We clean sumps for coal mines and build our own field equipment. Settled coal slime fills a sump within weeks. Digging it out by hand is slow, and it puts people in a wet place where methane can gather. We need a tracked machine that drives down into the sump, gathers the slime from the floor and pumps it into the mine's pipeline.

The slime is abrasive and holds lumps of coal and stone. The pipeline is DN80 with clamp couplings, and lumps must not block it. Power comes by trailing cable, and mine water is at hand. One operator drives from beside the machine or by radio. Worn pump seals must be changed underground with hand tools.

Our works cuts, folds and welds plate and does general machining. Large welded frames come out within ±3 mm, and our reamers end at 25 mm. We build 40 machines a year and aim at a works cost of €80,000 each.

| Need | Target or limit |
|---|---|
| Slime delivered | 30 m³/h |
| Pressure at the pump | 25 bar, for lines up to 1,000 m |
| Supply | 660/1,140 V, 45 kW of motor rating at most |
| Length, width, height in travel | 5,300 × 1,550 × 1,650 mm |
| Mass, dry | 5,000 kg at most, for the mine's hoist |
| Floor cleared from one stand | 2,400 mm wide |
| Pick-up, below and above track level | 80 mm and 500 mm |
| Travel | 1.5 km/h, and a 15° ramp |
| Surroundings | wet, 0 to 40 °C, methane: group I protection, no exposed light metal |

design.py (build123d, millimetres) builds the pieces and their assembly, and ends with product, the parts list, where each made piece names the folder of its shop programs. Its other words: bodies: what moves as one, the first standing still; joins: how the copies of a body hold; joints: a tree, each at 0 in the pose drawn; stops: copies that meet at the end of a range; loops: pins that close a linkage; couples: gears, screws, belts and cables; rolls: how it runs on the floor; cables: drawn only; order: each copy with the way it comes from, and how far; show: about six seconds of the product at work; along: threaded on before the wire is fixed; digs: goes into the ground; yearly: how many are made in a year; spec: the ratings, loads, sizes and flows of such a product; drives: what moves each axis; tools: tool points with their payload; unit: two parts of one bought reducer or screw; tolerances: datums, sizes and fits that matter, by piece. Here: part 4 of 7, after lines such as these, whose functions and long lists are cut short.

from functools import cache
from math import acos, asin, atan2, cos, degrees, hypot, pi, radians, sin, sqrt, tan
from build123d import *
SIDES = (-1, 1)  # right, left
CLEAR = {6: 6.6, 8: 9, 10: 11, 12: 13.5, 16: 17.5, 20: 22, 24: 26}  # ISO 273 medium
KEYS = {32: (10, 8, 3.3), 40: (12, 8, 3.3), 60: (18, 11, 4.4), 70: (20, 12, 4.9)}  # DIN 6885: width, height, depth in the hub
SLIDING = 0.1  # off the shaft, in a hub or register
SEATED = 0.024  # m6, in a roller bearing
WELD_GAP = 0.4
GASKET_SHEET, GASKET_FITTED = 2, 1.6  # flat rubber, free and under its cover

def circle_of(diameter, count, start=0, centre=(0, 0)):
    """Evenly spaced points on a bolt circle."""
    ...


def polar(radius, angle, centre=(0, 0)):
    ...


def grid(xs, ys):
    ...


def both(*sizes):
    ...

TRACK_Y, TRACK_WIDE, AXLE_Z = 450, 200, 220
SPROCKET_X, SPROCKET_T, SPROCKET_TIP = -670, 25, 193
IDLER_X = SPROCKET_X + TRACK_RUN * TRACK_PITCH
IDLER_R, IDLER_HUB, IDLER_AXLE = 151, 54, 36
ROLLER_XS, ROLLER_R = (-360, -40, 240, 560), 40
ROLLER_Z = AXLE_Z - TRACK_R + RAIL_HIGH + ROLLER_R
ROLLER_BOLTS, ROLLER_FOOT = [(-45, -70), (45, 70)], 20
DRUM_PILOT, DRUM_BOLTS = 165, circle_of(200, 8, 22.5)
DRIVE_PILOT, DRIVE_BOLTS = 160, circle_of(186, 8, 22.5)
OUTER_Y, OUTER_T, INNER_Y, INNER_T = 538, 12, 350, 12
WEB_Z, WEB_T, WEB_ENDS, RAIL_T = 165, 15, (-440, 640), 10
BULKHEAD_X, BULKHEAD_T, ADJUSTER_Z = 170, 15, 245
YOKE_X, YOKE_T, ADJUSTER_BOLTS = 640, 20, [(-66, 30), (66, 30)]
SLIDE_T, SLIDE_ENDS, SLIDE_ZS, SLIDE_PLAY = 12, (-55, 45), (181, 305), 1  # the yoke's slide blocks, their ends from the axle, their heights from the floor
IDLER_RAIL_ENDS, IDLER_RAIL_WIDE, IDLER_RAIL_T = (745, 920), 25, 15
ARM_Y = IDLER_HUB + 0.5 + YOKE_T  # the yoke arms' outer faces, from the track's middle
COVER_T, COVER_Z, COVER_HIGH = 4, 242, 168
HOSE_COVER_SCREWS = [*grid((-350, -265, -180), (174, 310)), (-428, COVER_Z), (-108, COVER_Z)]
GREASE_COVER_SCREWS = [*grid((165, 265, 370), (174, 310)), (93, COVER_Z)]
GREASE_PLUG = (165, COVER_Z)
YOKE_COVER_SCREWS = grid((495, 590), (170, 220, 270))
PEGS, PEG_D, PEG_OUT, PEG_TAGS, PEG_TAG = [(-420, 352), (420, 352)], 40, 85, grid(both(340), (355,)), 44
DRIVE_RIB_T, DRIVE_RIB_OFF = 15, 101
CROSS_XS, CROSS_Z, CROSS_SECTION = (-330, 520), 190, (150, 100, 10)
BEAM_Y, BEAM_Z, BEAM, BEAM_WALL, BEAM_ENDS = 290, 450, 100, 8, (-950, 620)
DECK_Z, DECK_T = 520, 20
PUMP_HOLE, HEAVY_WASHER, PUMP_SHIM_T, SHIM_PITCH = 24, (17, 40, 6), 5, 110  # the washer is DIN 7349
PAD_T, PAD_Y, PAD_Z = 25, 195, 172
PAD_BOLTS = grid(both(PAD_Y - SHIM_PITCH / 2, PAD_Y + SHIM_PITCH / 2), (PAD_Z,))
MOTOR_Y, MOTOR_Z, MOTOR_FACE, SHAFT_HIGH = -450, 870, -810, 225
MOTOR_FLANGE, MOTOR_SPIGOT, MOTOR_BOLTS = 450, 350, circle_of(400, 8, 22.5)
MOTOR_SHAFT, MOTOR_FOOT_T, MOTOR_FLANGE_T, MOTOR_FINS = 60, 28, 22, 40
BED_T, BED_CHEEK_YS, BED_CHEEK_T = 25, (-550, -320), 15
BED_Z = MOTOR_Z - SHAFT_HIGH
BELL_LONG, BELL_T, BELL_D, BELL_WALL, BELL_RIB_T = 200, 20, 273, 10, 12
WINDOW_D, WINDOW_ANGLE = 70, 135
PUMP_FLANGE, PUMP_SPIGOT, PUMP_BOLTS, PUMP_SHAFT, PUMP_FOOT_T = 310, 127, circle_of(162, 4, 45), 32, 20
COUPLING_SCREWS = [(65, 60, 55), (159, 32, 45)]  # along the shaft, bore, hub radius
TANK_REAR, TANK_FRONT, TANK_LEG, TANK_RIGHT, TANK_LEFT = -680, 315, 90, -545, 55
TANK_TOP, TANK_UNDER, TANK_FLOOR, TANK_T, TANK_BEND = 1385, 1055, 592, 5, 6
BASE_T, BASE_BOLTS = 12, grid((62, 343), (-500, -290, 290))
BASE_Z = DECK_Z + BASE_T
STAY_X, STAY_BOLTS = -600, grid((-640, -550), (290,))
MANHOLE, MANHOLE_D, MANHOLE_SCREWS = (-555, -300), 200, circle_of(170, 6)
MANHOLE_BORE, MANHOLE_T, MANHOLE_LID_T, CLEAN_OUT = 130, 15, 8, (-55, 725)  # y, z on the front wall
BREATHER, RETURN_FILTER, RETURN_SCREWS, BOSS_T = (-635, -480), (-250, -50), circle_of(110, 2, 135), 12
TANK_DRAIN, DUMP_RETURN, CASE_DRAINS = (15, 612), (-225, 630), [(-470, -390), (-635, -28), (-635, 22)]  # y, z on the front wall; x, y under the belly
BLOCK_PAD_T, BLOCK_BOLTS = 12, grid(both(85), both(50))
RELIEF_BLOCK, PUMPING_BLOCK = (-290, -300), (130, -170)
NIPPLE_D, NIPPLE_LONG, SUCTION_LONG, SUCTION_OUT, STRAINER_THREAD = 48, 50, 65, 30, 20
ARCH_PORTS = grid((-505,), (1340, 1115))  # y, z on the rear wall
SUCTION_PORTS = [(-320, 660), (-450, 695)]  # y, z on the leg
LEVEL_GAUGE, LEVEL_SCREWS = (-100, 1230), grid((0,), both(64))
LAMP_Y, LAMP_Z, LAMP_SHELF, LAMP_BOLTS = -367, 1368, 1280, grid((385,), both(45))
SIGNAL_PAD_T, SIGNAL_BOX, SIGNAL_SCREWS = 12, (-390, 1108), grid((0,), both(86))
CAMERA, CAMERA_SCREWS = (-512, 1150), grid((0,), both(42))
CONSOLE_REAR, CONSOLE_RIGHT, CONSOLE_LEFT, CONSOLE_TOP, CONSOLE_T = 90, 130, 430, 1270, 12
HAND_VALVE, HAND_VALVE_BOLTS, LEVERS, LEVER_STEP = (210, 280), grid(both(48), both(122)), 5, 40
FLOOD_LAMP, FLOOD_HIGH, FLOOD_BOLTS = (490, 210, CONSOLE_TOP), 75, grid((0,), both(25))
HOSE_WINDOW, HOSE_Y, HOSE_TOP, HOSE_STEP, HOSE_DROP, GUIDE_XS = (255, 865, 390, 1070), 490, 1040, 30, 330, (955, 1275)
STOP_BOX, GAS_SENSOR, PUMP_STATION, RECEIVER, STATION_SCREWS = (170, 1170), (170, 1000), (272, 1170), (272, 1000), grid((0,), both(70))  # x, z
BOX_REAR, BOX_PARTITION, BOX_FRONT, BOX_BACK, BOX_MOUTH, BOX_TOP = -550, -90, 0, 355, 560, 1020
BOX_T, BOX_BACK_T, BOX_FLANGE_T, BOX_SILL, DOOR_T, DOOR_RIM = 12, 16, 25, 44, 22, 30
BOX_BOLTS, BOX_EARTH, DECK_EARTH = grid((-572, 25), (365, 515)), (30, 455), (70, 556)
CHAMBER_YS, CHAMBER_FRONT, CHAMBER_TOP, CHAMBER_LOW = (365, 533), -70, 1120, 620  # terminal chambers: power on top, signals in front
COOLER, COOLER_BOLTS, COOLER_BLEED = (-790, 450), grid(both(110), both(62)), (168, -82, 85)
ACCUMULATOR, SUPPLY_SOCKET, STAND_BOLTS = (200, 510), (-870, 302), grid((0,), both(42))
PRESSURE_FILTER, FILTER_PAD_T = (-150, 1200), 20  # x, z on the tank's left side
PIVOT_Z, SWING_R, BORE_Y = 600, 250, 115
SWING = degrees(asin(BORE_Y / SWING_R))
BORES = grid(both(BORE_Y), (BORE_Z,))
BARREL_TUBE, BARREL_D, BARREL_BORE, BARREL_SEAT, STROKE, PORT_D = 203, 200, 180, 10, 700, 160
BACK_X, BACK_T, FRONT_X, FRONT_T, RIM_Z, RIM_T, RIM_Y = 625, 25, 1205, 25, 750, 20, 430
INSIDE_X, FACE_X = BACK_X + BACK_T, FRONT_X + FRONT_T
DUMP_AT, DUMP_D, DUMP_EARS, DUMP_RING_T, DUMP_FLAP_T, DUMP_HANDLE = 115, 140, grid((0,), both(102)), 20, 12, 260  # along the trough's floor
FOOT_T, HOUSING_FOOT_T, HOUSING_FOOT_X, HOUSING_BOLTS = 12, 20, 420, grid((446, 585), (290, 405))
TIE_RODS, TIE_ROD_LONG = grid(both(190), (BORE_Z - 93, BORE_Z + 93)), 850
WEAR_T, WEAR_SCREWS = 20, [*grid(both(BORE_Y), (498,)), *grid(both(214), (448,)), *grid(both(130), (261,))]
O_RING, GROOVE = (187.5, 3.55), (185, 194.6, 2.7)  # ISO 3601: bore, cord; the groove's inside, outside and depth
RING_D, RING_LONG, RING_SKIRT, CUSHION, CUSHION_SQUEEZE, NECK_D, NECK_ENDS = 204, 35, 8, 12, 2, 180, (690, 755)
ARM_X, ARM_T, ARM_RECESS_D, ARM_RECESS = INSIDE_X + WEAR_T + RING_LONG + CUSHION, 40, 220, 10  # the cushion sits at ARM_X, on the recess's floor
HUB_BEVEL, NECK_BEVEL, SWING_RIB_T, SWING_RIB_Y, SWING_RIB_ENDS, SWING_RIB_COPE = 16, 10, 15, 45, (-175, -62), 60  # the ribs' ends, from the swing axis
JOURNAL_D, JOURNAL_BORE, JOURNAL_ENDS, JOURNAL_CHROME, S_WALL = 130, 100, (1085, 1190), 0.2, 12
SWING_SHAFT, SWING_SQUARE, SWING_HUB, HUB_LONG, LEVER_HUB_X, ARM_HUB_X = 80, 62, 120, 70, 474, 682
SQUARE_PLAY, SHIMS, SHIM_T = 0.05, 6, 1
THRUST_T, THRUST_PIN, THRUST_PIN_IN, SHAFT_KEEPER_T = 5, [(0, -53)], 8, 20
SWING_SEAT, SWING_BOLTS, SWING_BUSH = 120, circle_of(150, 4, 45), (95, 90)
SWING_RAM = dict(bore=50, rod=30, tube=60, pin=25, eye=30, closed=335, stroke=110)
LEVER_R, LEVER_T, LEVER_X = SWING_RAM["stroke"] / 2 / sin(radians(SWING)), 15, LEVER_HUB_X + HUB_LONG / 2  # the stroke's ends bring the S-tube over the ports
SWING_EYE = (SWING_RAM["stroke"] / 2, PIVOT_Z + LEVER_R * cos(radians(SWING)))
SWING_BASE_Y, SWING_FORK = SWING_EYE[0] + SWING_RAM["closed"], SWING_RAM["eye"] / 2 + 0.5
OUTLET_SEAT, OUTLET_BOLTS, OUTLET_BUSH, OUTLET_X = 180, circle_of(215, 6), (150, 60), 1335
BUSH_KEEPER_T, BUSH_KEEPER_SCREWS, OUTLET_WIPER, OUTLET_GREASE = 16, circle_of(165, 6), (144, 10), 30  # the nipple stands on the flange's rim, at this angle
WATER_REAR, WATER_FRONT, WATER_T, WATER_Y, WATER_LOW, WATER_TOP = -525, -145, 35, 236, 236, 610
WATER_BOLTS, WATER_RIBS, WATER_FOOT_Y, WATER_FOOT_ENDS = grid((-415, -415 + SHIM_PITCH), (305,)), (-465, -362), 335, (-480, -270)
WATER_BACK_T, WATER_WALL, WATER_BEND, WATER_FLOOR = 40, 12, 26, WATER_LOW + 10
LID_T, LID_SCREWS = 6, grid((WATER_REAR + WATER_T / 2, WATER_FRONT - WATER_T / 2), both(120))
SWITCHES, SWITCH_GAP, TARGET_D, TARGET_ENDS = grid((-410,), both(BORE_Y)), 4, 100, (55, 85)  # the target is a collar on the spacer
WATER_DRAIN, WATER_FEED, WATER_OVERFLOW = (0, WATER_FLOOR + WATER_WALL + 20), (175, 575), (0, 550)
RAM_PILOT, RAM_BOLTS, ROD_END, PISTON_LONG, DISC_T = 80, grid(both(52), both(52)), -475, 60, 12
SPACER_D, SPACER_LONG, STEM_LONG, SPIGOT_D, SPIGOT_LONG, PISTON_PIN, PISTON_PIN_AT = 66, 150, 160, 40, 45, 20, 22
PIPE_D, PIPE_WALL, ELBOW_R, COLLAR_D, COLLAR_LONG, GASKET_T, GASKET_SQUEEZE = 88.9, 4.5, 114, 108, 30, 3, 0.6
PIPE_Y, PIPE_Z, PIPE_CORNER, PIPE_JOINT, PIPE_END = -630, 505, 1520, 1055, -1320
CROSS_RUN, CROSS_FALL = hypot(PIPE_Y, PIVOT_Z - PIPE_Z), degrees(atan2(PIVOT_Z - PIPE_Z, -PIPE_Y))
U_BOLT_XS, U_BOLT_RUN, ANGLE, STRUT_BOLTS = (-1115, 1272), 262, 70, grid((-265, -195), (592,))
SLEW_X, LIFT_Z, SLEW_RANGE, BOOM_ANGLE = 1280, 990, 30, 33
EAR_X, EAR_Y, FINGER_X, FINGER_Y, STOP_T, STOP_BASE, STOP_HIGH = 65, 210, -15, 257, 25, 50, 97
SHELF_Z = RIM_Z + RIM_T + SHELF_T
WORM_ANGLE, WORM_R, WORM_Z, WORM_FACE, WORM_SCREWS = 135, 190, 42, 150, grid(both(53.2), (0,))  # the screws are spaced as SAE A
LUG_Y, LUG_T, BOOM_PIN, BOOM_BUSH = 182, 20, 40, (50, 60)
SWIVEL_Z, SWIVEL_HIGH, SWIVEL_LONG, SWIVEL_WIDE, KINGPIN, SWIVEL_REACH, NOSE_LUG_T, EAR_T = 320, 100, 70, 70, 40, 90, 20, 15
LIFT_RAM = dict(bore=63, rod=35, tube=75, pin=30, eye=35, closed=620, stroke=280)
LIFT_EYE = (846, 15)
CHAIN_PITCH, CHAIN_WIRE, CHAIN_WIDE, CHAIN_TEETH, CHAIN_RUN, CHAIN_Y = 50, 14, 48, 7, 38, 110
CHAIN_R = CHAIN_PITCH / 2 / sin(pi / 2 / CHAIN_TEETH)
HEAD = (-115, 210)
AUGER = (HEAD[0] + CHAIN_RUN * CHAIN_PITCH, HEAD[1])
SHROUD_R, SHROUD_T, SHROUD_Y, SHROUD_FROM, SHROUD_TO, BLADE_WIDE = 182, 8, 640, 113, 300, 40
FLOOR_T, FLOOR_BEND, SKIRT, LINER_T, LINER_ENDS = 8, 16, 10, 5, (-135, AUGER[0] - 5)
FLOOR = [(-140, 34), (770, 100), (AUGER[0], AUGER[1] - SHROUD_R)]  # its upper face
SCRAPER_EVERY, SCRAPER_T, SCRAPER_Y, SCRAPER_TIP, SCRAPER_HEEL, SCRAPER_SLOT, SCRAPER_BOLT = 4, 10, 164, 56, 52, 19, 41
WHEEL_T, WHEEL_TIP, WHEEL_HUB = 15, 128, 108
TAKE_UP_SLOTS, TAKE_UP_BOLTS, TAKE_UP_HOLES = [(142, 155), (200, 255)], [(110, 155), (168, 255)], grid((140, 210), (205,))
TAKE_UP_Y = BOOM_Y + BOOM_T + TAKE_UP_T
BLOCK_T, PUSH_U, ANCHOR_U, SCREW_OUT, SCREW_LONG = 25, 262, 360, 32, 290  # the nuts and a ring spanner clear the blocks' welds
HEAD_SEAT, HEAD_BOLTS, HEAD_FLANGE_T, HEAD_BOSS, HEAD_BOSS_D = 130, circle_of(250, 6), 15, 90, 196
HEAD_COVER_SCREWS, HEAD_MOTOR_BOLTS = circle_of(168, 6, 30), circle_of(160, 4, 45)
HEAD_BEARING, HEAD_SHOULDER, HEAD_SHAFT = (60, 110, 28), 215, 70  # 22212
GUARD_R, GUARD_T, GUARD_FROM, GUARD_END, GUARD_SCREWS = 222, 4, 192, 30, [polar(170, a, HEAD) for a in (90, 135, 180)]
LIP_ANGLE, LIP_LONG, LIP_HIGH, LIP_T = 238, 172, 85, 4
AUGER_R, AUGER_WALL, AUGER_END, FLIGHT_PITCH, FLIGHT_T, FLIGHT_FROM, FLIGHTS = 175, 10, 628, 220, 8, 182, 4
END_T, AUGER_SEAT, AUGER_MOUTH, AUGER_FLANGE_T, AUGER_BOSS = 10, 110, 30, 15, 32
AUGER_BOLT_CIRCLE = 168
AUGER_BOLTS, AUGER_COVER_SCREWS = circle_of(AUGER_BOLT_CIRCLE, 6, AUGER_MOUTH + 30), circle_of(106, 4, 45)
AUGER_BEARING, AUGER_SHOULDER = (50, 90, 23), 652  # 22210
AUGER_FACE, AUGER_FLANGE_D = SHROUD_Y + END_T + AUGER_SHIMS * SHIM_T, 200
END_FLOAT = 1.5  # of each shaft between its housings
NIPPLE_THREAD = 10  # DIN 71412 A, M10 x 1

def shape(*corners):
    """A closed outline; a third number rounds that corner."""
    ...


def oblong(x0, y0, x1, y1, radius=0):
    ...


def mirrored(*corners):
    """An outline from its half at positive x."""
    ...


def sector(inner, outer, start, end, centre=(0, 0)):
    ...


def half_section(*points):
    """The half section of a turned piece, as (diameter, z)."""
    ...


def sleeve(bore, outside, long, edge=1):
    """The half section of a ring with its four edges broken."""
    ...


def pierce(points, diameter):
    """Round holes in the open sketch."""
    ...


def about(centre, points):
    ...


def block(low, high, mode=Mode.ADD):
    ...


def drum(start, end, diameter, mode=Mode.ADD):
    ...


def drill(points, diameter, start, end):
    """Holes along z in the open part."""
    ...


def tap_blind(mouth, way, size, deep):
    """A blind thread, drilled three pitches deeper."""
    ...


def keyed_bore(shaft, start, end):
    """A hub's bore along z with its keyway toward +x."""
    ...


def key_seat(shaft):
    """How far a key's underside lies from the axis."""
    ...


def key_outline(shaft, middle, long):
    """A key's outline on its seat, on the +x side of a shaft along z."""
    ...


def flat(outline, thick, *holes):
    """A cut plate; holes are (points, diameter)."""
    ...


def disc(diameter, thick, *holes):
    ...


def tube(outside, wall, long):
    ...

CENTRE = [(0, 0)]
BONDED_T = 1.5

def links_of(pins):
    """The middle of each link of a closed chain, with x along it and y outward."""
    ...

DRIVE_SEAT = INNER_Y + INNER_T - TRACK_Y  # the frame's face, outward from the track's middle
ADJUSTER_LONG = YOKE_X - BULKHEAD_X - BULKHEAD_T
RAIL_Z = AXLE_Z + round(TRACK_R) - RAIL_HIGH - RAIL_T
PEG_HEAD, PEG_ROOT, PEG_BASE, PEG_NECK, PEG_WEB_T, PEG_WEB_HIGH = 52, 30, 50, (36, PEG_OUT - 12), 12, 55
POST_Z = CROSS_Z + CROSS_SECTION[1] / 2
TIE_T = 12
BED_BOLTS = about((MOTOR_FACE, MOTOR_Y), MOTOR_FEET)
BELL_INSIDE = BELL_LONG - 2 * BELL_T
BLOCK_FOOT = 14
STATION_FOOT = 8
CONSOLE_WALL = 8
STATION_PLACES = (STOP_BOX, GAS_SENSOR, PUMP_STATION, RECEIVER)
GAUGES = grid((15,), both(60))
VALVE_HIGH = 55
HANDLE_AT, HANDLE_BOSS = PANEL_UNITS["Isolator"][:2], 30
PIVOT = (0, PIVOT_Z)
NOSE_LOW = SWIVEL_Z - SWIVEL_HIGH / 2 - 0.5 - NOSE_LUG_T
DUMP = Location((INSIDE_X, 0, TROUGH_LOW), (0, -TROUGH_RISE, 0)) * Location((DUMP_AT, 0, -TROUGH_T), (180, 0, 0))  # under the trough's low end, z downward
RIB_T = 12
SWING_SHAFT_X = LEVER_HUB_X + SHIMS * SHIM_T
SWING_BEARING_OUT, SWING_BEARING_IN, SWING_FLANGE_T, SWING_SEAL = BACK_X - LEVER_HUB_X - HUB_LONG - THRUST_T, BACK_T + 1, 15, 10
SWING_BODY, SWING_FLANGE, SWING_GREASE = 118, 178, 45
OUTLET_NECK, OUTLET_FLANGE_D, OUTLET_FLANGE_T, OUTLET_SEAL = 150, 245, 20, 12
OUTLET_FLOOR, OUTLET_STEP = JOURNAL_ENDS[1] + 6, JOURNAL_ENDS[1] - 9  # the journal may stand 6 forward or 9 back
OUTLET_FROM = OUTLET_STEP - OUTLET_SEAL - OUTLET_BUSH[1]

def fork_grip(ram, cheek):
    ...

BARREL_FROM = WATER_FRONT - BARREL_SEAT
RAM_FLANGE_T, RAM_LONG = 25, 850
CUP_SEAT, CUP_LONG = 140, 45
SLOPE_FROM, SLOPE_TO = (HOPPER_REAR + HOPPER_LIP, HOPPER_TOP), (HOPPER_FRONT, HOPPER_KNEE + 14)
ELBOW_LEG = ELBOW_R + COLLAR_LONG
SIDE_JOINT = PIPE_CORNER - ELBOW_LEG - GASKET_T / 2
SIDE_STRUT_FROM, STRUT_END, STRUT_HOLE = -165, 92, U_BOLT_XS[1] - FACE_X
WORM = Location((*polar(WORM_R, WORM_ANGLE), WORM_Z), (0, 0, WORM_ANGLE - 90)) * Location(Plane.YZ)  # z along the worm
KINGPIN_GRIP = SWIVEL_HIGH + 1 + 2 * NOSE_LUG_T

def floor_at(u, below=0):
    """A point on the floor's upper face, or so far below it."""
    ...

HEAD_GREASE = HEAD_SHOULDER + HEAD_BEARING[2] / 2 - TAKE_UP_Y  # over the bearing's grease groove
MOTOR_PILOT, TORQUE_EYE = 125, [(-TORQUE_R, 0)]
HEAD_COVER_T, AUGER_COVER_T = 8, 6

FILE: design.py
@cache
def make_head_cover():
    return disc(HEAD_BOSS_D, HEAD_COVER_T, (HEAD_COVER_SCREWS, CLEAR[8]), (CENTRE, NIPPLE_THREAD))


HEAD_SHAFT_ENDS, SOCKET_DEEP, HUB_FROM, HUB_KEY = (-HEAD_SHOULDER - 30, 262), 90, CHAIN_Y - HUB_LONG / 2, 63


@cache
def make_head_shaft():
    right, left, seat, journal = *HEAD_SHAFT_ENDS, HEAD_SHAFT - SLIDING, HEAD_BEARING[0] + SEATED
    half = [(journal, HEAD_SHOULDER), (seat - 3, HEAD_SHOULDER), (seat, HEAD_SHOULDER - 3), (seat, HUB_FROM), (80, HUB_FROM)]
    with BuildPart() as shaft:
        revolve(half_section((0, right), (journal - 2, right), (journal, right + 1), *[(d, -z) for d, z in half], *reversed(half), (journal, left - 1), (journal - 2, left),
                             (40, left), (40, left - SOCKET_DEEP - 8), (0, left - SOCKET_DEEP - 8)), Axis.Z)
        keyed_bore(40, left - SOCKET_DEEP + 6, left)
        for z in both(CHAIN_Y):
            extrude(key_outline(HEAD_SHAFT, z, HUB_KEY), HEAD_SHAFT / 2, mode=Mode.SUBTRACT)
    return shaft.part


HUB_SCREW = 53


@cache
def make_wheel_hub():
    with BuildPart() as hub:
        revolve(sleeve(HEAD_SHAFT, WHEEL_HUB, HUB_LONG), Axis.Z)
        keyed_bore(HEAD_SHAFT, 0, HUB_LONG)
        drum((0, 0, HUB_SCREW), (WHEEL_HUB, 0, HUB_SCREW), 10, Mode.SUBTRACT)
    return hub.part

@cache
def make_scraper_chain_wheel():
    """Its teeth enter the flat links; the upright links lie in the pockets."""
    middle, reach = CHAIN_R * cos(pi / 2 / CHAIN_TEETH), CHAIN_PITCH / 2 + CHAIN_WIRE + 1
    root = middle - CHAIN_WIDE / 2 - 0.1
    with BuildPart() as wheel:
        with BuildSketch():
            Circle(WHEEL_TIP)
            with PolarLocations(0, CHAIN_TEETH, 180 / CHAIN_TEETH):
                add(shape((root, -reach + 3, 20), (middle + 24, -reach - 14), (middle + 24, reach + 14), (root, reach - 3, 20)), mode=Mode.SUBTRACT)
            pierce(CENTRE, WHEEL_HUB + WELD_GAP)
        extrude(amount=WHEEL_T)
    return wheel.part


def chain_links():
    """Each link's place: down the upper run, round the auger, back over the floor's crank and round the head."""
    step, lift, pins = 180 / CHAIN_TEETH, FLOOR[1][1] + LINER_T + SCRAPER_TIP + 3 - (HEAD[1] - CHAIN_R), []
    for k in range(CHAIN_RUN):
        pins.append((HEAD[0] + k * CHAIN_PITCH, HEAD[1] + CHAIN_R))
    pins += [polar(CHAIN_R, 90 - k * step, AUGER) for k in range(CHAIN_TEETH)]
    for k in range(CHAIN_RUN):
        u, crank = AUGER[0] - k * CHAIN_PITCH, FLOOR[1][0]
        pins.append((u, HEAD[1] - CHAIN_R + lift * min((u - HEAD[0]) / (crank - HEAD[0]), (AUGER[0] - u) / (AUGER[0] - crank))))
    pins += [polar(CHAIN_R, 270 - k * step, HEAD) for k in range(CHAIN_TEETH)]
    return links_of(pins)


SCRAPER_LINKS = slice(4, None, SCRAPER_EVERY)
CONNECTOR_T = 12


@cache
def make_scraper_chain():
    """14 x 50 round-link chain; every fourth link is a scraper connector, with one gap of six."""
    with BuildPart() as link:
        with BuildSketch():
            SlotOverall(CHAIN_PITCH + 2 * CHAIN_WIRE, CHAIN_WIDE)
            SlotOverall(CHAIN_PITCH, CHAIN_WIDE - 2 * CHAIN_WIRE, mode=Mode.SUBTRACT)
        extrude(amount=CHAIN_WIRE / 2, both=True)
        chamfer(link.edges().group_by(Axis.Z)[0] + link.edges().group_by(Axis.Z)[-1], 4)  # round wire
    with BuildPart() as connector:
        add(link.part)
        block((-CONNECTOR_T, CHAIN_WIDE / 2 - 6, -14), (0, SCRAPER_TIP - 4, 14))
        block((-SCRAPER_T, -CHAIN_WIDE / 2, 0.5 - SCRAPER_SLOT / 2), (SCRAPER_T, CHAIN_WIDE / 2, SCRAPER_SLOT / 2 - 0.5))  # its web fills the scraper's slot
        drum((-CONNECTOR_T, SCRAPER_BOLT, 0), (0, SCRAPER_BOLT, 0), 10, Mode.SUBTRACT)
    places = chain_links()
    kinds = [link.part.solid().moved(Rot(90 * (k % 2), 0, 0)) for k in range(len(places))]
    kinds[SCRAPER_LINKS] = [connector.part.solid()] * len(kinds[SCRAPER_LINKS])
    return Part([kind.moved(place) for kind, place in zip(kinds, places)])


@cache
def make_scraper():
    gap, high = SCRAPER_SLOT / 2, CHAIN_WIDE / 2 + 0.5
    slot = [(CHAIN_Y - gap - 6, -SCRAPER_HEEL), (CHAIN_Y - gap, 6 - SCRAPER_HEEL), (CHAIN_Y - gap, high), (CHAIN_Y + gap, high), (CHAIN_Y + gap, 6 - SCRAPER_HEEL), (CHAIN_Y + gap + 6, -SCRAPER_HEEL)]
    return flat(mirrored(*slot, (SCRAPER_Y, -SCRAPER_HEEL, 3), (SCRAPER_Y, SCRAPER_TIP, 3)), SCRAPER_T, (grid(both(CHAIN_Y), (SCRAPER_BOLT,)), CLEAR[10]))


HEAD_MOTOR_FLANGE, HEAD_MOTOR_PORTS = 18, [(-25, -78, 170), (25, -78, 170)]


@cache
def make_head_motor():
    with BuildPart() as motor:
        drum((0, 0, -8), (0, 0, 0), MOTOR_PILOT - SLIDING)
        extrude(oblong(-74, -74, 74, 74, 18), HEAD_MOTOR_FLANGE)
        drum((0, 0, 0), (0, 0, 70), 115)
        extrude(Plane.XY.offset(70) * oblong(-62, -62, 62, 62, 46), 135)
        block((-44, -78, 140), (44, 0, 200))
        drill(HEAD_MOTOR_BOLTS, CLEAR[12], 0, HEAD_MOTOR_FLANGE)
        drill(CENTRE, 40.1, -8, 80)
        drill(CENTRE, 90.1, 79.9, 130.1)
    return motor.part


@cache
def make_head_motor_shaft():
    with BuildPart() as shaft:
        drum((0, 0, -104), (0, 0, 80), 40 - SLIDING)
        drum((0, 0, 80), (0, 0, 130), 90)
        extrude(key_outline(40, -63, 70), KEYS[40][1])
    return shaft.part


@cache
def make_guard_cheek():
    top = HEAD[1] + GUARD_R
    with BuildPart() as cheek:
        with BuildSketch():
            add(sector(150, GUARD_R, 90, GUARD_FROM, HEAD))
            add(oblong(HEAD[0], HEAD[1] + 150, GUARD_END, top))
            pierce(GUARD_SCREWS, CLEAR[8])
        extrude(amount=GUARD_T)
    return cheek.part


@cache
def make_guard_hood():
    top = HEAD[1] + GUARD_R
    with BuildPart() as hood:
        with BuildSketch():
            add(sector(GUARD_R - GUARD_T, GUARD_R, 90, GUARD_FROM, HEAD))
            add(oblong(HEAD[0], top - GUARD_T, GUARD_END, top))
        extrude(amount=TAKE_UP_Y, both=True)
    return hood.part


# Auger

@cache
def make_auger_tube():
    return tube(WHEEL_HUB, AUGER_WALL, 2 * AUGER_END)


@cache
def make_auger_stub():
    plug, shoulder, journal = WHEEL_HUB - 2 * AUGER_WALL - 0.2, AUGER_SHOULDER - AUGER_END, AUGER_BEARING[0] + SEATED
    end = shoulder + AUGER_BEARING[2] + 2
    with BuildPart() as stub:
        revolve(half_section((0, -60), (plug - 4, -60), (plug, -58), (plug, 0), (WHEEL_HUB - 8, 0), (WHEEL_HUB - 8, 6), (60, 6), (60, shoulder - 2), (58, shoulder),
                             (journal, shoulder), (journal, end - 1), (journal - 2, end), (0, end)), Axis.Z)
    return stub.part


def flight_face(radius):
    """Half a flight's thickness along the axis; it is steeper near the tube."""
    return FLIGHT_T / 2 * hypot(1, FLIGHT_PITCH / (2 * pi * radius))


FLIGHT_RADII = (WHEEL_HUB / 2 + 0.2, 66, 85, 120, AUGER_R)


@cache
def make_right_hand_flight():
    """Half a turn, less the root gap of the butt weld to the next."""
    with BuildPart() as flight:
        with BuildLine():
            Helix(FLIGHT_PITCH, FLIGHT_PITCH / 2 - WELD_GAP, AUGER_R)
        with BuildSketch(Plane.XZ):
            with BuildLine():
                faces = [Spline(*[(r, side * flight_face(r)) for r in FLIGHT_RADII]) for side in SIDES]
                Line(faces[0] @ 0, faces[1] @ 0)
                Line(faces[0] @ 1, faces[1] @ 1)
            make_face()
        sweep(is_frenet=True)
    return flight.part


@cache
def make_left_hand_flight():
    with BuildPart() as flight:
        mirror(make_right_hand_flight(), Plane.XZ)
    return flight.part


@cache
def make_auger_housing():
    seat, floor, inner = AUGER_BEARING[1], AUGER_SHOULDER + AUGER_BEARING[2] + END_FLOAT / 2 - AUGER_FACE, SHROUD_Y - AUGER_FACE
    with BuildPart() as housing:
        revolve(half_section((seat, inner), (seat + 2, inner - 1), (AUGER_SEAT - 2, inner - 1), (AUGER_SEAT, inner), (AUGER_SEAT, 0), (AUGER_FLANGE_D, 0), (AUGER_FLANGE_D, AUGER_FLANGE_T - 2),
                             (AUGER_FLANGE_D - 4, AUGER_FLANGE_T), (124, AUGER_FLANGE_T), (124, AUGER_BOSS), (78, AUGER_BOSS), (78, floor), (seat, floor)), Axis.Z)
        drill(AUGER_BOLTS, CLEAR[12], 0, AUGER_FLANGE_T)
        for x, y in AUGER_COVER_SCREWS:
            tap_blind((x, y, AUGER_BOSS), (0, 0, -1), 6, 12)
    return housing.part


BOLT_GUARD, GUARDED_BOLTS = (32, 2.5, 14), circle_of(AUGER_BOLT_CIRCLE, 6, AUGER_MOUTH + 30, AUGER)[1:5]  # outside, wall, height


@cache
def make_bolt_guard():
    """It shields the head of a screw that drags along the sump's wall."""
    return tube(*BOLT_GUARD)


@cache
def make_auger_shim():
    return disc(AUGER_FLANGE_D, SHIM_T, (CENTRE, AUGER_SEAT + 1), (AUGER_BOLTS, CLEAR[12]))


@cache
def make_auger_gasket():
    return disc(124, GASKET_SHEET, (CENTRE, 78), (AUGER_COVER_SCREWS, CLEAR[6]))


@cache
def make_auger_cover():
    return disc(124, AUGER_COVER_T, (AUGER_COVER_SCREWS, CLEAR[6]), (CENTRE, NIPPLE_THREAD))


# Where the copies stand. Right comes before left in every list.

FORWARD, LEFT, UP = Vector(1, 0, 0), Vector(0, 1, 0), Vector(0, 0, 1)
OVER = Rot(180, 0, 0)


def level(z, x=0, y=0):
    return Location((x, y, z))


def upright(y, x=0, z=0):
    """A piece drawn from the side; its thickness runs to the right of y."""
    return Location((x, y, z), (90, 0, 0))


def across(x, y=0, z=0, way=1):
    """A piece drawn from the front; its thickness runs forward of x, or back."""
    return Location(Plane((x, y, z), x_dir=(0, way, 0), z_dir=(way, 0, 0)))


def outward(side, y, x=0, z=0):
    return Location(Plane((x, side * y, z), x_dir=(-side, 0, 0), z_dir=(0, side, 0)))


def pair(inner, thick, x=0, z=0):
    return [upright(-inner, x, z), upright(inner + thick, x, z)]


def level_pair(z, thick):
    return [level(z + thick) * OVER, level(z)]


def sides(y, x=0, z=0):
    return [outward(side, y, x, z) for side in SIDES]


def on(frames, points=CENTRE, z=0, turn=Location()):
    """Places at the points of each frame."""
    return [frame * Location((x, y, z)) * turn for frame in (frames if isinstance(frames, list) else [frames]) for x, y in points]


def on_sides(y, points):
    return [outward(side, y, x, z) for side in SIDES for x, z in points]


def mirror_y(points):
    return [(x, side * y) for side in SIDES for x, y in points]


def in_boom(places):
    return [BOOM * place for place in places]


def on_floor(u, below=0):
    (_, w), (_, ahead) = floor_at(u, below), floor_at(u + 1, below)
    return BOOM * Location((u, 0, w), (0, degrees(atan2(w - ahead, 1)), 0))


def radial(frames, z, radius):
    """Set screws on the +x side of hubs."""
    return on(frames, [(radius, 0)], z, Rot(0, 90, 0))


def key_top(shaft):
    return key_seat(shaft) + KEYS[shaft][1]


def elbow(start, heading, then):
    return Location(Plane(start + then * ELBOW_R, x_dir=-then, z_dir=heading.cross(then)))


TRACK_YS = both(TRACK_Y)
HUBS = sides(TRACK_Y, SPROCKET_X, AXLE_Z)
ROLLERS = [level(ROLLER_Z, x, y) for y in TRACK_YS for x in ROLLER_XS]
ADJUSTERS = [across(BULKHEAD_X + BULKHEAD_T, y, ADJUSTER_Z) for y in TRACK_YS]
COVER_FACE = OUTER_Y + OUTER_T + COVER_T
POWER = across(MOTOR_FACE, MOTOR_Y, MOTOR_Z)
ROTOR = POWER * Rot(0, 0, WINDOW_ANGLE)
ON_TANK = level(TANK_TOP)
BLOCKS = on(ON_TANK, [RELIEF_BLOCK, PUMPING_BLOCK], BLOCK_PAD_T)
ON_PAD = across(TANK_FRONT + SIGNAL_PAD_T)
LEVEL = across(TANK_REAR - BOSS_T, *LEVEL_GAUGE, way=-1)
MANHOLES = [level(TANK_TOP, *MANHOLE), across(TANK_FRONT, *CLEAN_OUT)]
DRAINS = [across(WATER_REAR, *WATER_DRAIN, way=-1), across(TANK_FRONT + MANHOLE_T, *TANK_DRAIN)]
EARTHS = [level(BASE_Z, *BOX_EARTH), level(DECK_Z, *DECK_EARTH)]
STATIONS = [outward(1, CONSOLE_LEFT, *at) for at in STATION_PLACES]
DECK = level(DECK_Z)
FILTER = outward(1, TANK_LEFT + FILTER_PAD_T, *PRESSURE_FILTER)
SWUNG = Location((0, 0, PIVOT_Z), (-SWING, 0, 0))
INLET = SWUNG * Location((0, 0, -SWING_R))
SWING_BEARING = across(BACK_X, *PIVOT, way=-1)
SWING_PINS = [across(LEVER_X - SWING_FORK - LEVER_T, y, SWING_EYE[1]) for y in (SWING_BASE_Y, SWING_EYE[0])]
RAMS = on(across(WATER_REAR), BORES)
RODS = [across(ROD_END + out, *bore) for out, bore in zip((0, STROKE), BORES)]
PISTONS = on(RODS, z=SPACER_LONG + STEM_LONG)
PISTON_PINS = [rod * Location((-side * SPACER_D / 2, 0, z + PISTON_PIN_AT), (0, 90 * side, 0)) for rod, side in zip(RODS, SIDES) for z in (0, SPACER_LONG)]
TIE_ROD_ENDS = on(across(WATER_FRONT - WATER_T), TIE_RODS, 0, OVER)
WATER_SEATS, PAD_SEATS = on(DECK, mirror_y(WATER_BOLTS), PUMP_SHIM_T + FOOT_T), on(across(INSIDE_X), PAD_BOLTS)
OUTLET_MOUTH = across(OUTLET_FROM, *PIVOT, way=-1)
SLOPE = degrees(atan2(SLOPE_FROM[1] - SLOPE_TO[1], SLOPE_TO[0] - SLOPE_FROM[0]))
FALL = Vector(0, -cos(radians(CROSS_FALL)), -sin(radians(CROSS_FALL)))
CORNER = Vector(PIPE_CORNER, 0, PIVOT_Z)
CROSS = Location(Plane(CORNER, x_dir=FALL, z_dir=-FORWARD))
PIPE_JOINTS = [Location(Plane(at, x_dir=ears, z_dir=flow)) for at, ears, flow in (
    ((OUTLET_X + GASKET_T / 2, 0, PIVOT_Z), UP, FORWARD), (CORNER + FALL * (CROSS_RUN - ELBOW_LEG - GASKET_T / 2), FORWARD, FALL),
    ((SIDE_JOINT, PIPE_Y, PIPE_Z), UP, -FORWARD), ((PIPE_JOINT, PIPE_Y, PIPE_Z), UP, -FORWARD))]
CLAMP_HALVES = [joint * Rot(0, 0, angle) for joint in PIPE_JOINTS for angle in (0, 180)]
U_BOLTS = [*[across(x, PIPE_Y, PIPE_Z) for x in U_BOLT_XS], CROSS * Location(Plane((U_BOLT_RUN, 0, 0), x_dir=(0, 0, 1), z_dir=(1, 0, 0)))]
SLEW = level(SHELF_Z, SLEW_X)
SLEW_STOPS = [SLEW * Rot(0, 0, -SLEW_RANGE) * upright(EAR_Y + 2, EAR_X), SLEW * Rot(0, 0, SLEW_RANGE + 180) * upright(STOP_T - FINGER_Y, -FINGER_X)]
SLEW_MOTOR = SLEW * WORM * level(WORM_FACE)
BOOM = Location((SLEW_X, 0, LIFT_Z), (0, BOOM_ANGLE, 0))
LIFT_FOOT = Vector(SLEW_X + SWIVEL_REACH, 0, SWIVEL_Z)
LIFT_HEAD = (BOOM * Location((LIFT_EYE[0], 0, LIFT_EYE[1]))).position
LIFT_WAY = (LIFT_HEAD - LIFT_FOOT).normalized()
LIFT_FORK = LIFT_RAM["eye"] / 2 + 0.5
LIFT_PINS = [outward(1, -LIFT_FORK - EAR_T, at.X, at.Z) for at in (LIFT_FOOT, LIFT_HEAD)]
PIVOT_PIN = outward(1, -LUG_Y - LUG_T, SLEW_X, LIFT_Z)
KING = level(NOSE_LOW, SLEW_X)
PIN_ENDS = [*on(SWING_PINS, z=fork_grip(SWING_RAM, LEVER_T)), *on(KING, z=KINGPIN_GRIP), *on(LIFT_PINS, z=fork_grip(LIFT_RAM, EAR_T)), *on(PIVOT_PIN, z=2 * (LUG_Y + LUG_T)),
            *on(PISTON_PINS, z=SPACER_D)]
PIVOT_TUBE = BOOM * upright(LUG_Y - 0.5) * Rot(0, 0, -25)
BLADE = polar(SHROUD_R + SHROUD_T, SHROUD_TO, AUGER)
FLOOR_RISE = degrees(atan2(FLOOR[1][1] - FLOOR[0][1], FLOOR[1][0] - FLOOR[0][0]))
LIP_ROOT = polar(LIP_T, LIP_ANGLE + 90, polar(FLOOR_T, FLOOR_RISE - 90, FLOOR[0]))  # the lip starts at the lower edge of the floor's end, and is seam welded to it
HEAD_HOUSINGS = in_boom(sides(TAKE_UP_Y, *HEAD))
HEAD_AXLE = BOOM * outward(1, 0, *HEAD)
HEAD_MOTOR = HEAD_AXLE * level(TAKE_UP_Y + HEAD_BOSS)
WHEEL_HUBS = [HEAD_AXLE * level(y - HUB_LONG / 2) for y in both(CHAIN_Y)]
TENSIONERS = [BOOM * Location(Plane((0, side * TAKE_UP_Y, HEAD[1]), x_dir=(0, 0, -side), z_dir=(1, 0, 0))) for side in SIDES]
SCREW_AXIS = [(0, SCREW_OUT)]
SCRAPERS = [BOOM * upright(0) * link * Location(Plane((0, 0, 0), x_dir=(0, 0, -1), z_dir=(1, 0, 0))) for link in chain_links()[SCRAPER_LINKS]]
AUGER_HOUSINGS = in_boom(sides(AUGER_FACE, *AUGER))
FLIGHT_PHASE = 20
TAKE_UP_SEATS = in_boom(on_sides(TAKE_UP_Y, TAKE_UP_BOLTS))
AUGER_COVERS = on(AUGER_HOUSINGS, z=AUGER_BOSS + GASKET_FITTED)
GREASE_POINTS = [  # five on the boom, then the swivel's, the swing bearing's and the outlet bearing's
    *on(HEAD_HOUSINGS[0], z=HEAD_BOSS + HEAD_COVER_T), *on(HEAD_HOUSINGS[1], [(0, HEAD_BOSS_D / 2)], HEAD_GREASE, Rot(-90, 0, 0)), *on(AUGER_COVERS, z=AUGER_COVER_T),
    *radial(PIVOT_TUBE, LUG_Y - 0.5, BOOM_BUSH[0] / 2 + 10), outward(-1, SWIVEL_WIDE / 2, SLEW_X, SWIVEL_Z), *on(SWING_BEARING, [(0, SWING_BODY / 2)], SWING_GREASE, Rot(-90, 0, 0)),
    *radial(across(FACE_X, *PIVOT) * Rot(0, 0, OUTLET_GREASE), OUTLET_FLANGE_T / 2, OUTLET_FLANGE_D / 2)]

AT = {
    # Undercarriage
    "Frame inner plate": pair(INNER_Y, INNER_T),
    "Frame outer plate": pair(OUTER_Y, OUTER_T),
    "Frame nose plate": pair(OUTER_Y, OUTER_T),
    "Roller web": [level(WEB_Z, 0, y) for y in TRACK_YS],
    "Slide rail": [level(RAIL_Z, 0, y) for y in TRACK_YS],
    "Rail guide": [level(RAIL_Z + RAIL_T, 0, y) for y in TRACK_YS],
    "Idler rail": [level(z, 0, side * y) for y in (INNER_Y + INNER_T + IDLER_RAIL_WIDE / 2, OUTER_Y - IDLER_RAIL_WIDE / 2) for side in SIDES
                   for z in (SLIDE_ZS[0] - SLIDE_PLAY - IDLER_RAIL_T, SLIDE_ZS[1] + SLIDE_PLAY)],
    "Bulkhead": on(ADJUSTERS, z=-BULKHEAD_T),
    "Peg web": [across(x - PEG_WEB_T / 2, y) for y in TRACK_YS for x, _ in PEGS],
    "Lifting peg": on_sides(OUTER_Y + OUTER_T, PEGS),
    "Peg cap": on_sides(OUTER_Y + OUTER_T + PEG_OUT, PEGS),
    "Peg tag": on_sides(OUTER_Y + OUTER_T, PEG_TAGS),
    "Cross beam": [upright(INNER_Y, x, CROSS_Z) for x in CROSS_XS],
    "Post": [level(POST_Z, x, y) for y in both(BEAM_Y) for x in CROSS_XS],
    "Upper drive rib": level_pair(AXLE_Z + DRIVE_RIB_OFF, DRIVE_RIB_T),
    "Lower drive rib": level_pair(AXLE_Z - DRIVE_RIB_OFF - DRIVE_RIB_T, DRIVE_RIB_T),
    "Main beam": [across(BEAM_ENDS[0], y, BEAM_Z) for y in both(BEAM_Y)],
    "Pump pad": [across(BACK_X - PUMP_SHIM_T - PAD_T)],
    "Rear tie": [across(BEAM_ENDS[0] - TIE_T)],
    "Right deck": [level(DECK_Z - DECK_T)],
    "Left deck": [level(DECK_Z - DECK_T)],
    "Bed cheek": [upright(y + BED_CHEEK_T / 2) for y in BED_CHEEK_YS],
    "Motor bed": [level(BED_Z - BED_T)],
    "Pipe hanger": [upright(PIPE_Y, U_BOLT_XS[0])],
    "Roller shaft": ROLLERS,
    "Roller shell": [roller * upright(0) for roller in ROLLERS],
    "Roller bolt": on(ROLLERS, ROLLER_BOLTS, WEB_Z - ROLLER_Z - ROLLER_FOOT, OVER),
    "Track adjuster": ADJUSTERS,
    "Adjuster bolt": on(ADJUSTERS, ADJUSTER_BOLTS, -BULKHEAD_T, OVER),
    "Yoke plate": on(ADJUSTERS, z=ADJUSTER_LONG),
    "Yoke arm": [upright(y + side * (ARM_Y - YOKE_T / 2) + YOKE_T / 2, IDLER_X, AXLE_Z) for y in TRACK_YS for side in SIDES],
    "Idler slide": [upright(y + side * (ARM_Y + SLIDE_T / 2) + SLIDE_T / 2, IDLER_X, AXLE_Z) for y in TRACK_YS for side in SIDES],
    "Yoke bolt": on(ADJUSTERS, ADJUSTER_BOLTS, ADJUSTER_LONG - 20, OVER),
    "Idler": sides(TRACK_Y, IDLER_X, AXLE_Z),
    "Idler axle": sides(TRACK_Y - ARM_Y - SLIDE_T, IDLER_X, AXLE_Z),
    "Axle set screw": [across(IDLER_X + IDLER_AXLE / 2 + 20, y + side * (ARM_Y - YOKE_T / 2), AXLE_Z) for y in TRACK_YS for side in SIDES],
    "Travel motor": HUBS,
    "Travel drum": HUBS,
    "Drive bolt": on(HUBS, DRIVE_BOLTS, DRIVE_SEAT - INNER_T, OVER),
    "Crawler drive sprocket wheel": on(HUBS, z=-SPROCKET_T / 2),
    "Sprocket bolt": on(HUBS, DRUM_BOLTS, SPROCKET_T / 2),
    "Crawler track chain": [upright(y, SPROCKET_X, AXLE_Z) for y in TRACK_YS],
    "Crawler track pins": [upright(y, SPROCKET_X, AXLE_Z) for y in TRACK_YS],
    "Hose cover": pair(OUTER_Y + OUTER_T, COVER_T),
    "Grease cover": pair(OUTER_Y + OUTER_T, COVER_T),
    "Yoke cover": pair(OUTER_Y + OUTER_T, COVER_T),
    "Grease plug": on_sides(COVER_FACE, [GREASE_PLUG]),
    "Cover screw": on_sides(COVER_FACE, HOSE_COVER_SCREWS + GREASE_COVER_SCREWS + YOKE_COVER_SCREWS),
    # Sludge pump
    "Housing back": [across(BACK_X)],
    "Trough": [Location()],
    "Dump ring": [DUMP],
    "Dump gasket": on(DUMP, z=DUMP_RING_T + (GASKET_FITTED - GASKET_SHEET) / 2),
    "Dump flap": on(DUMP, z=DUMP_RING_T + GASKET_FITTED),
    "Dump bolt": on(DUMP, DUMP_EARS, DUMP_RING_T + GASKET_FITTED + DUMP_FLAP_T),
    "Right cheek": [Location()],
    "Left cheek": [Location()],
    "Housing front": [across(FRONT_X)],
    "Housing rim": [level(RIM_Z)],
    "Housing foot": level_pair(DECK_Z, HOUSING_FOOT_T),
    "Foot rib": pair(340, RIB_T),
    "Trough rib": level_pair(DECK_Z, RIB_T),
    "Swing anchor": [across(LEVER_X - SWING_FORK - LEVER_T), across(LEVER_X + SWING_FORK)],
    "Hose guide": [across(x) for x in GUIDE_XS],
    "Guide trim": [across(x) for x in GUIDE_XS],
    "Nose lug": [KING, KING * level(KINGPIN_GRIP - NOSE_LUG_T)],
    "Cross strut": [CROSS * Location((U_BOLT_RUN + STRUT_HOLE, -PIPE_D / 2, -STRUT_END), (0, 0, 180))],
    "Wear plate": [across(INSIDE_X)],
    "Wear plate screw": on(across(BACK_X), WEAR_SCREWS, 0, OVER),
    "Port seal": [across(x, *bore) for x in (INSIDE_X - GROOVE[2] / 2, BACK_X + BARREL_SEAT + GROOVE[2] / 2, BARREL_FROM - GROOVE[2] / 2) for bore in BORES],
    "Cutting ring": [INLET * across(INSIDE_X + WEAR_T)],
    "Ring cushion": [INLET * across(ARM_X - CUSHION - CUSHION_SQUEEZE)],
    "Inlet neck": [INLET * across(NECK_ENDS[0])],
    "S-tube": [SWUNG * upright(0, NECK_ENDS[1])],
    "Outlet journal": [SWUNG * across(JOURNAL_ENDS[0])],
    "Swing arm": [SWUNG * across(ARM_X - ARM_RECESS)],
    "Swing rib": [SWUNG * place for place in pair(SWING_RIB_Y, SWING_RIB_T, NECK_ENDS[1])],
    "Swing hub": [SWUNG * across(x) for x in (ARM_HUB_X, LEVER_HUB_X)],
    "Swing shaft": [SWUNG * across(SWING_SHAFT_X)],
    "Thrust washer": on(SWING_BEARING, z=SWING_BEARING_OUT),
    "Thrust pin": on(SWING_BEARING, THRUST_PIN, SWING_BEARING_OUT - THRUST_PIN_IN),
    "Shaft keeper": [SWUNG * across(ARM_HUB_X + HUB_LONG), SWUNG * across(LEVER_HUB_X, way=-1)],
    "Valve shim": [SWUNG * across(LEVER_HUB_X + k * SHIM_T) for k in reversed(range(SHIMS))],
    "Shaft bolt": [SWUNG * across(ARM_HUB_X + HUB_LONG + SHAFT_KEEPER_T), SWUNG * across(LEVER_HUB_X - SHAFT_KEEPER_T, way=-1)],
    "Swing lever": [SWUNG * across(x) for x in (LEVER_X - SWING_FORK - LEVER_T, LEVER_X + SWING_FORK)],
    "Swing bearing": [SWING_BEARING],
    "Swing bush": on(SWING_BEARING, z=SWING_BEARING_OUT - SWING_BUSH[1]),
    "Swing seal": on(SWING_BEARING, z=-BACK_T + SWING_SEAL, turn=OVER),
    "Swing bearing bolt": on(SWING_BEARING, SWING_BOLTS, SWING_FLANGE_T),
    "Outlet bearing": [across(FACE_X, *PIVOT)],
    "Outlet flange": [across(FACE_X, *PIVOT)],
    "Outlet bush": on(OUTLET_MOUTH, z=-OUTLET_BUSH[1]),
    "Bush keeper": [OUTLET_MOUTH],
    "Bush keeper screw": on(OUTLET_MOUTH, BUSH_KEEPER_SCREWS, BUSH_KEEPER_T),
    "Outlet seal": [across(OUTLET_STEP - OUTLET_SEAL, *PIVOT)],
    "Outlet wiper": on(OUTLET_MOUTH, z=BUSH_KEEPER_T - OUTLET_WIPER[1]),
    "Outlet bolt": on(across(FACE_X, *PIVOT), OUTLET_BOLTS, OUTLET_FLANGE_T),

    "Swing cylinder": [Location(Plane((LEVER_X, SWING_BASE_Y, SWING_EYE[1]), x_dir=-LEFT, z_dir=-UP))],
    "Swing rod": [Location((LEVER_X, *SWING_EYE), (0, 0, -90))],
    "Swing pin": SWING_PINS,
    "Delivery cylinder": on(across(BARREL_FROM), BORES),
    "Tie rod": on(across(INSIDE_X - 3), TIE_RODS),
    "Bonded seal": TIE_ROD_ENDS + DRAINS,
    "Drain plug": on(DRAINS, z=BONDED_T),
    "Tie rod nut": on(TIE_ROD_ENDS, z=BONDED_T),
    "Water box front": [across(WATER_FRONT - WATER_T)],
    "Water box back": [across(WATER_REAR)],
    "Water box wall": [across(WATER_REAR + WATER_BACK_T)],
    "Water box foot": level_pair(DECK_Z + PUMP_SHIM_T, FOOT_T),
    "Water box rib": [across(x + RIB_T / 2 - side * RIB_T / 2, way=side) for side in SIDES for x in WATER_RIBS],
    "Water box lid": [level(WATER_TOP)],
    "Lid bolt": on(level(WATER_TOP), LID_SCREWS, LID_T),
    "Stroke switch": on(level(WATER_TOP), SWITCHES, LID_T),
    "Drive cylinder": RAMS,
    "Drive rod": RODS,
    "Drive cylinder bolt": on(RAMS, RAM_BOLTS, -RAM_FLANGE_T, OVER),
    "Piston spacer": RODS,
    "Piston stem": on(RODS, z=SPACER_LONG),
    "Piston pin": PISTON_PINS,
    "Piston core": PISTONS,
    "Piston cup": on(PISTONS, z=PISTON_LONG - CUP_LONG),
    "Piston disc": on(PISTONS, z=PISTON_LONG),
    "Piston bolt": on(PISTONS, z=PISTON_LONG + DISC_T),
    "Pump foot bolt": on(WATER_SEATS, z=HEAVY_WASHER[2]),
    "Housing foot washer": on(DECK, mirror_y(HOUSING_BOLTS), HOUSING_FOOT_T),
    "Pump washer": WATER_SEATS + PAD_SEATS,
    "Pump shim": on(DECK, mirror_y([(WATER_BOLTS[0][0] + SHIM_PITCH / 2, WATER_BOLTS[0][1])])) + on(across(BACK_X - PUMP_SHIM_T), grid(both(PAD_Y), (PAD_Z,))),
    "Housing foot bolt": on(DECK, mirror_y(HOUSING_BOLTS), HOUSING_FOOT_T + HEAVY_WASHER[2]),
    "Pump pad bolt": on(PAD_SEATS, z=HEAVY_WASHER[2]),
    # Power unit
    "Motor stator": [POWER],
    "Motor rotor": [ROTOR],
    "Motor foot bolt": on(level(BED_Z), BED_BOLTS, MOTOR_FOOT_T),
    "Motor hub": [ROTOR],
    "Coupling spider": [ROTOR],
    "Pump hub": [ROTOR],
    "Motor hub screw": radial(ROTOR, COUPLING_SCREWS[0][0], key_top(MOTOR_SHAFT) + 20),
    "Pump hub screw": radial(ROTOR, COUPLING_SCREWS[1][0], key_top(PUMP_SHAFT) + 25),
    "Bell motor flange": [POWER],
    "Bell barrel": on(ROTOR, z=BELL_T),
    "Window plug": radial(ROTOR, BELL_T + 0.7 * BELL_INSIDE, BELL_D / 2 - 18),
    "Bell rib": [POWER * Rot(0, 0, angle) * upright(BELL_RIB_T / 2, 0, BELL_T) for angle in range(0, 360, 90)],
    "Bell pump flange": on(POWER, z=BELL_LONG - BELL_T),
    "Bell bolt": on(POWER, MOTOR_BOLTS, BELL_T),
    "Bell nut": on(POWER, MOTOR_BOLTS, -MOTOR_FLANGE_T, OVER),
    "Pump stack": on(POWER, z=BELL_LONG),
    "Pump shaft": on(ROTOR, z=BELL_LONG),
    "Pump bolt": on(POWER, PUMP_BOLTS, BELL_LONG + PUMP_FOOT_T),
    # Tank and console
    "Tank base": [DECK],
    "Tank side": [upright(TANK_RIGHT + TANK_T), upright(TANK_LEFT)],
    "Plinth plate": [upright(TANK_RIGHT + TANK_T), upright(TANK_LEFT)],
    "Tank hood": [upright(TANK_LEFT - TANK_T)],
    "Tank belly": [upright(TANK_LEFT - TANK_T)],
    "Tank floor": [level(TANK_FLOOR)],
    "Tank baffle": [across(-120, (TANK_LEFT + TANK_RIGHT) / 2)],
    "Tank stay": [across(STAY_X)],
    "Stay foot": [DECK],
    "Hose nipple": on(across(TANK_REAR + TANK_T - NIPPLE_LONG), ARCH_PORTS),
    "Suction nipple": [across(TANK_LEG - SUCTION_OUT, *SUCTION_PORTS[0])],
    "Suction strainer": [across(TANK_LEG - SUCTION_OUT + SUCTION_LONG - STRAINER_THREAD, *SUCTION_PORTS[0])],
    "Vane pump nipple": [across(TANK_LEG - SUCTION_OUT, *SUCTION_PORTS[1])],
    "Vane pump strainer": [across(TANK_LEG - SUCTION_OUT + SUCTION_LONG - STRAINER_THREAD, *SUCTION_PORTS[1])],
    "Manhole ring": MANHOLES,
    "Manhole gasket": on(MANHOLES, z=MANHOLE_T + (GASKET_FITTED - GASKET_SHEET) / 2),
    "Manhole lid": on(MANHOLES, z=MANHOLE_T + GASKET_FITTED),
    "Manhole bolt": on(MANHOLES, MANHOLE_SCREWS, MANHOLE_T + GASKET_FITTED + MANHOLE_LID_T),
    "Breather boss": on(ON_TANK, [BREATHER]),
    "Drain boss": [across(TANK_FRONT, *TANK_DRAIN), *on(level(TANK_UNDER), CASE_DRAINS, turn=OVER), across(TANK_FRONT, *DUMP_RETURN)],
    "Filter ring": on(ON_TANK, [RETURN_FILTER]),
    "Gauge pad": on(LEVEL, z=-BOSS_T),
    "Block pad": on(BLOCKS, z=-BLOCK_PAD_T),
    "Filter pad": on(FILTER, z=-FILTER_PAD_T),
    "Lamp shelf": [upright(LAMP_Y)],
    "Signal pad": [across(TANK_FRONT)],
    "Console": [level(BASE_Z)],
    "Window trim": [across(TANK_FRONT - CONSOLE_WALL)],
    "Console top": [level(CONSOLE_TOP - CONSOLE_T)],
    "Base bolt": on(DECK, BASE_BOLTS + STAY_BOLTS, BASE_T),
    "Breather": on(ON_TANK, [BREATHER], BOSS_T),
    "Return filter": on(ON_TANK, [RETURN_FILTER], BOSS_T),
    "Return filter bolt": on(ON_TANK, about(RETURN_FILTER, RETURN_SCREWS), BOSS_T + 10),
    "Level gauge": [LEVEL],
    "Level gauge bolt": on(LEVEL, LEVEL_SCREWS, 14),
    "Relief block": BLOCKS[:1],
    "Pumping block": BLOCKS[1:],
    "Block bolt": on(BLOCKS, BLOCK_BOLTS, BLOCK_FOOT),
    "Head lamp": [level(LAMP_SHELF, 0, LAMP_Y)],
    "Head lamp bezel": [across(445, LAMP_Y, LAMP_Z)],
    "Lamp bolt": on(level(LAMP_SHELF, 0, LAMP_Y), LAMP_BOLTS, 8),
    "Signal box": on(ON_PAD, [SIGNAL_BOX]),
    "Right stop button": on(ON_PAD, about(SIGNAL_BOX, [(-40, -25)]), 85),
    "Camera": on(ON_PAD, [CAMERA]),
    "Camera window": on(ON_PAD, [CAMERA], 72),
    "Signal screw": on(ON_PAD, about(SIGNAL_BOX, SIGNAL_SCREWS) + about(CAMERA, CAMERA_SCREWS), STATION_FOOT),
    "Data plate": [upright(TANK_RIGHT)],
    "Circuit plate": [upright(TANK_RIGHT)],
    "Approval plate": [upright(TANK_RIGHT)],
    "Hand valve": [level(CONSOLE_TOP, *HAND_VALVE)],
    "Valve bolt": on(level(CONSOLE_TOP, *HAND_VALVE), HAND_VALVE_BOLTS, 12),
    "Pressure gauge": on(level(CONSOLE_TOP, *HAND_VALVE), GAUGES, VALVE_HIGH),
    "Flood lamp": [Location(FLOOD_LAMP)],
    "Flood lamp glass": [Location(FLOOD_LAMP) * across(55, 0, FLOOD_HIGH)],
    "Flood lamp bolt": on(Location(FLOOD_LAMP), FLOOD_BOLTS, -CONSOLE_T, OVER),
    "Stop box": STATIONS[:1],
    "Left stop button": on(STATIONS[:1], z=70),
    "Gas sensor": STATIONS[1:2],
    "Pump station": STATIONS[2:3],
    "Radio receiver": STATIONS[3:],
    "Station screw": on(STATIONS, STATION_SCREWS, STATION_FOOT),
    "Cooler": on(DECK, [COOLER]),
    "Accumulator": on(DECK, [ACCUMULATOR]),
    "Supply socket": on(DECK, [SUPPLY_SOCKET]),
    "Pressure filter": [FILTER],
    "Stand bolt": on(DECK, about(COOLER, COOLER_BOLTS) + about(ACCUMULATOR, STAND_BOLTS) + about(SUPPLY_SOCKET, STAND_BOLTS), 8) + on(FILTER, STAND_BOLTS, 8),
    # Control box
    "Control box": [Location()],
    "Box door": [Location()],
    "Isolator handle": [outward(1, BOX_MOUTH + DOOR_T + HANDLE_BOSS, *HANDLE_AT)],
    "Terminal lid": [level(CHAMBER_TOP)],
    "Gland plate": [across(BOX_FRONT - BOX_T)],
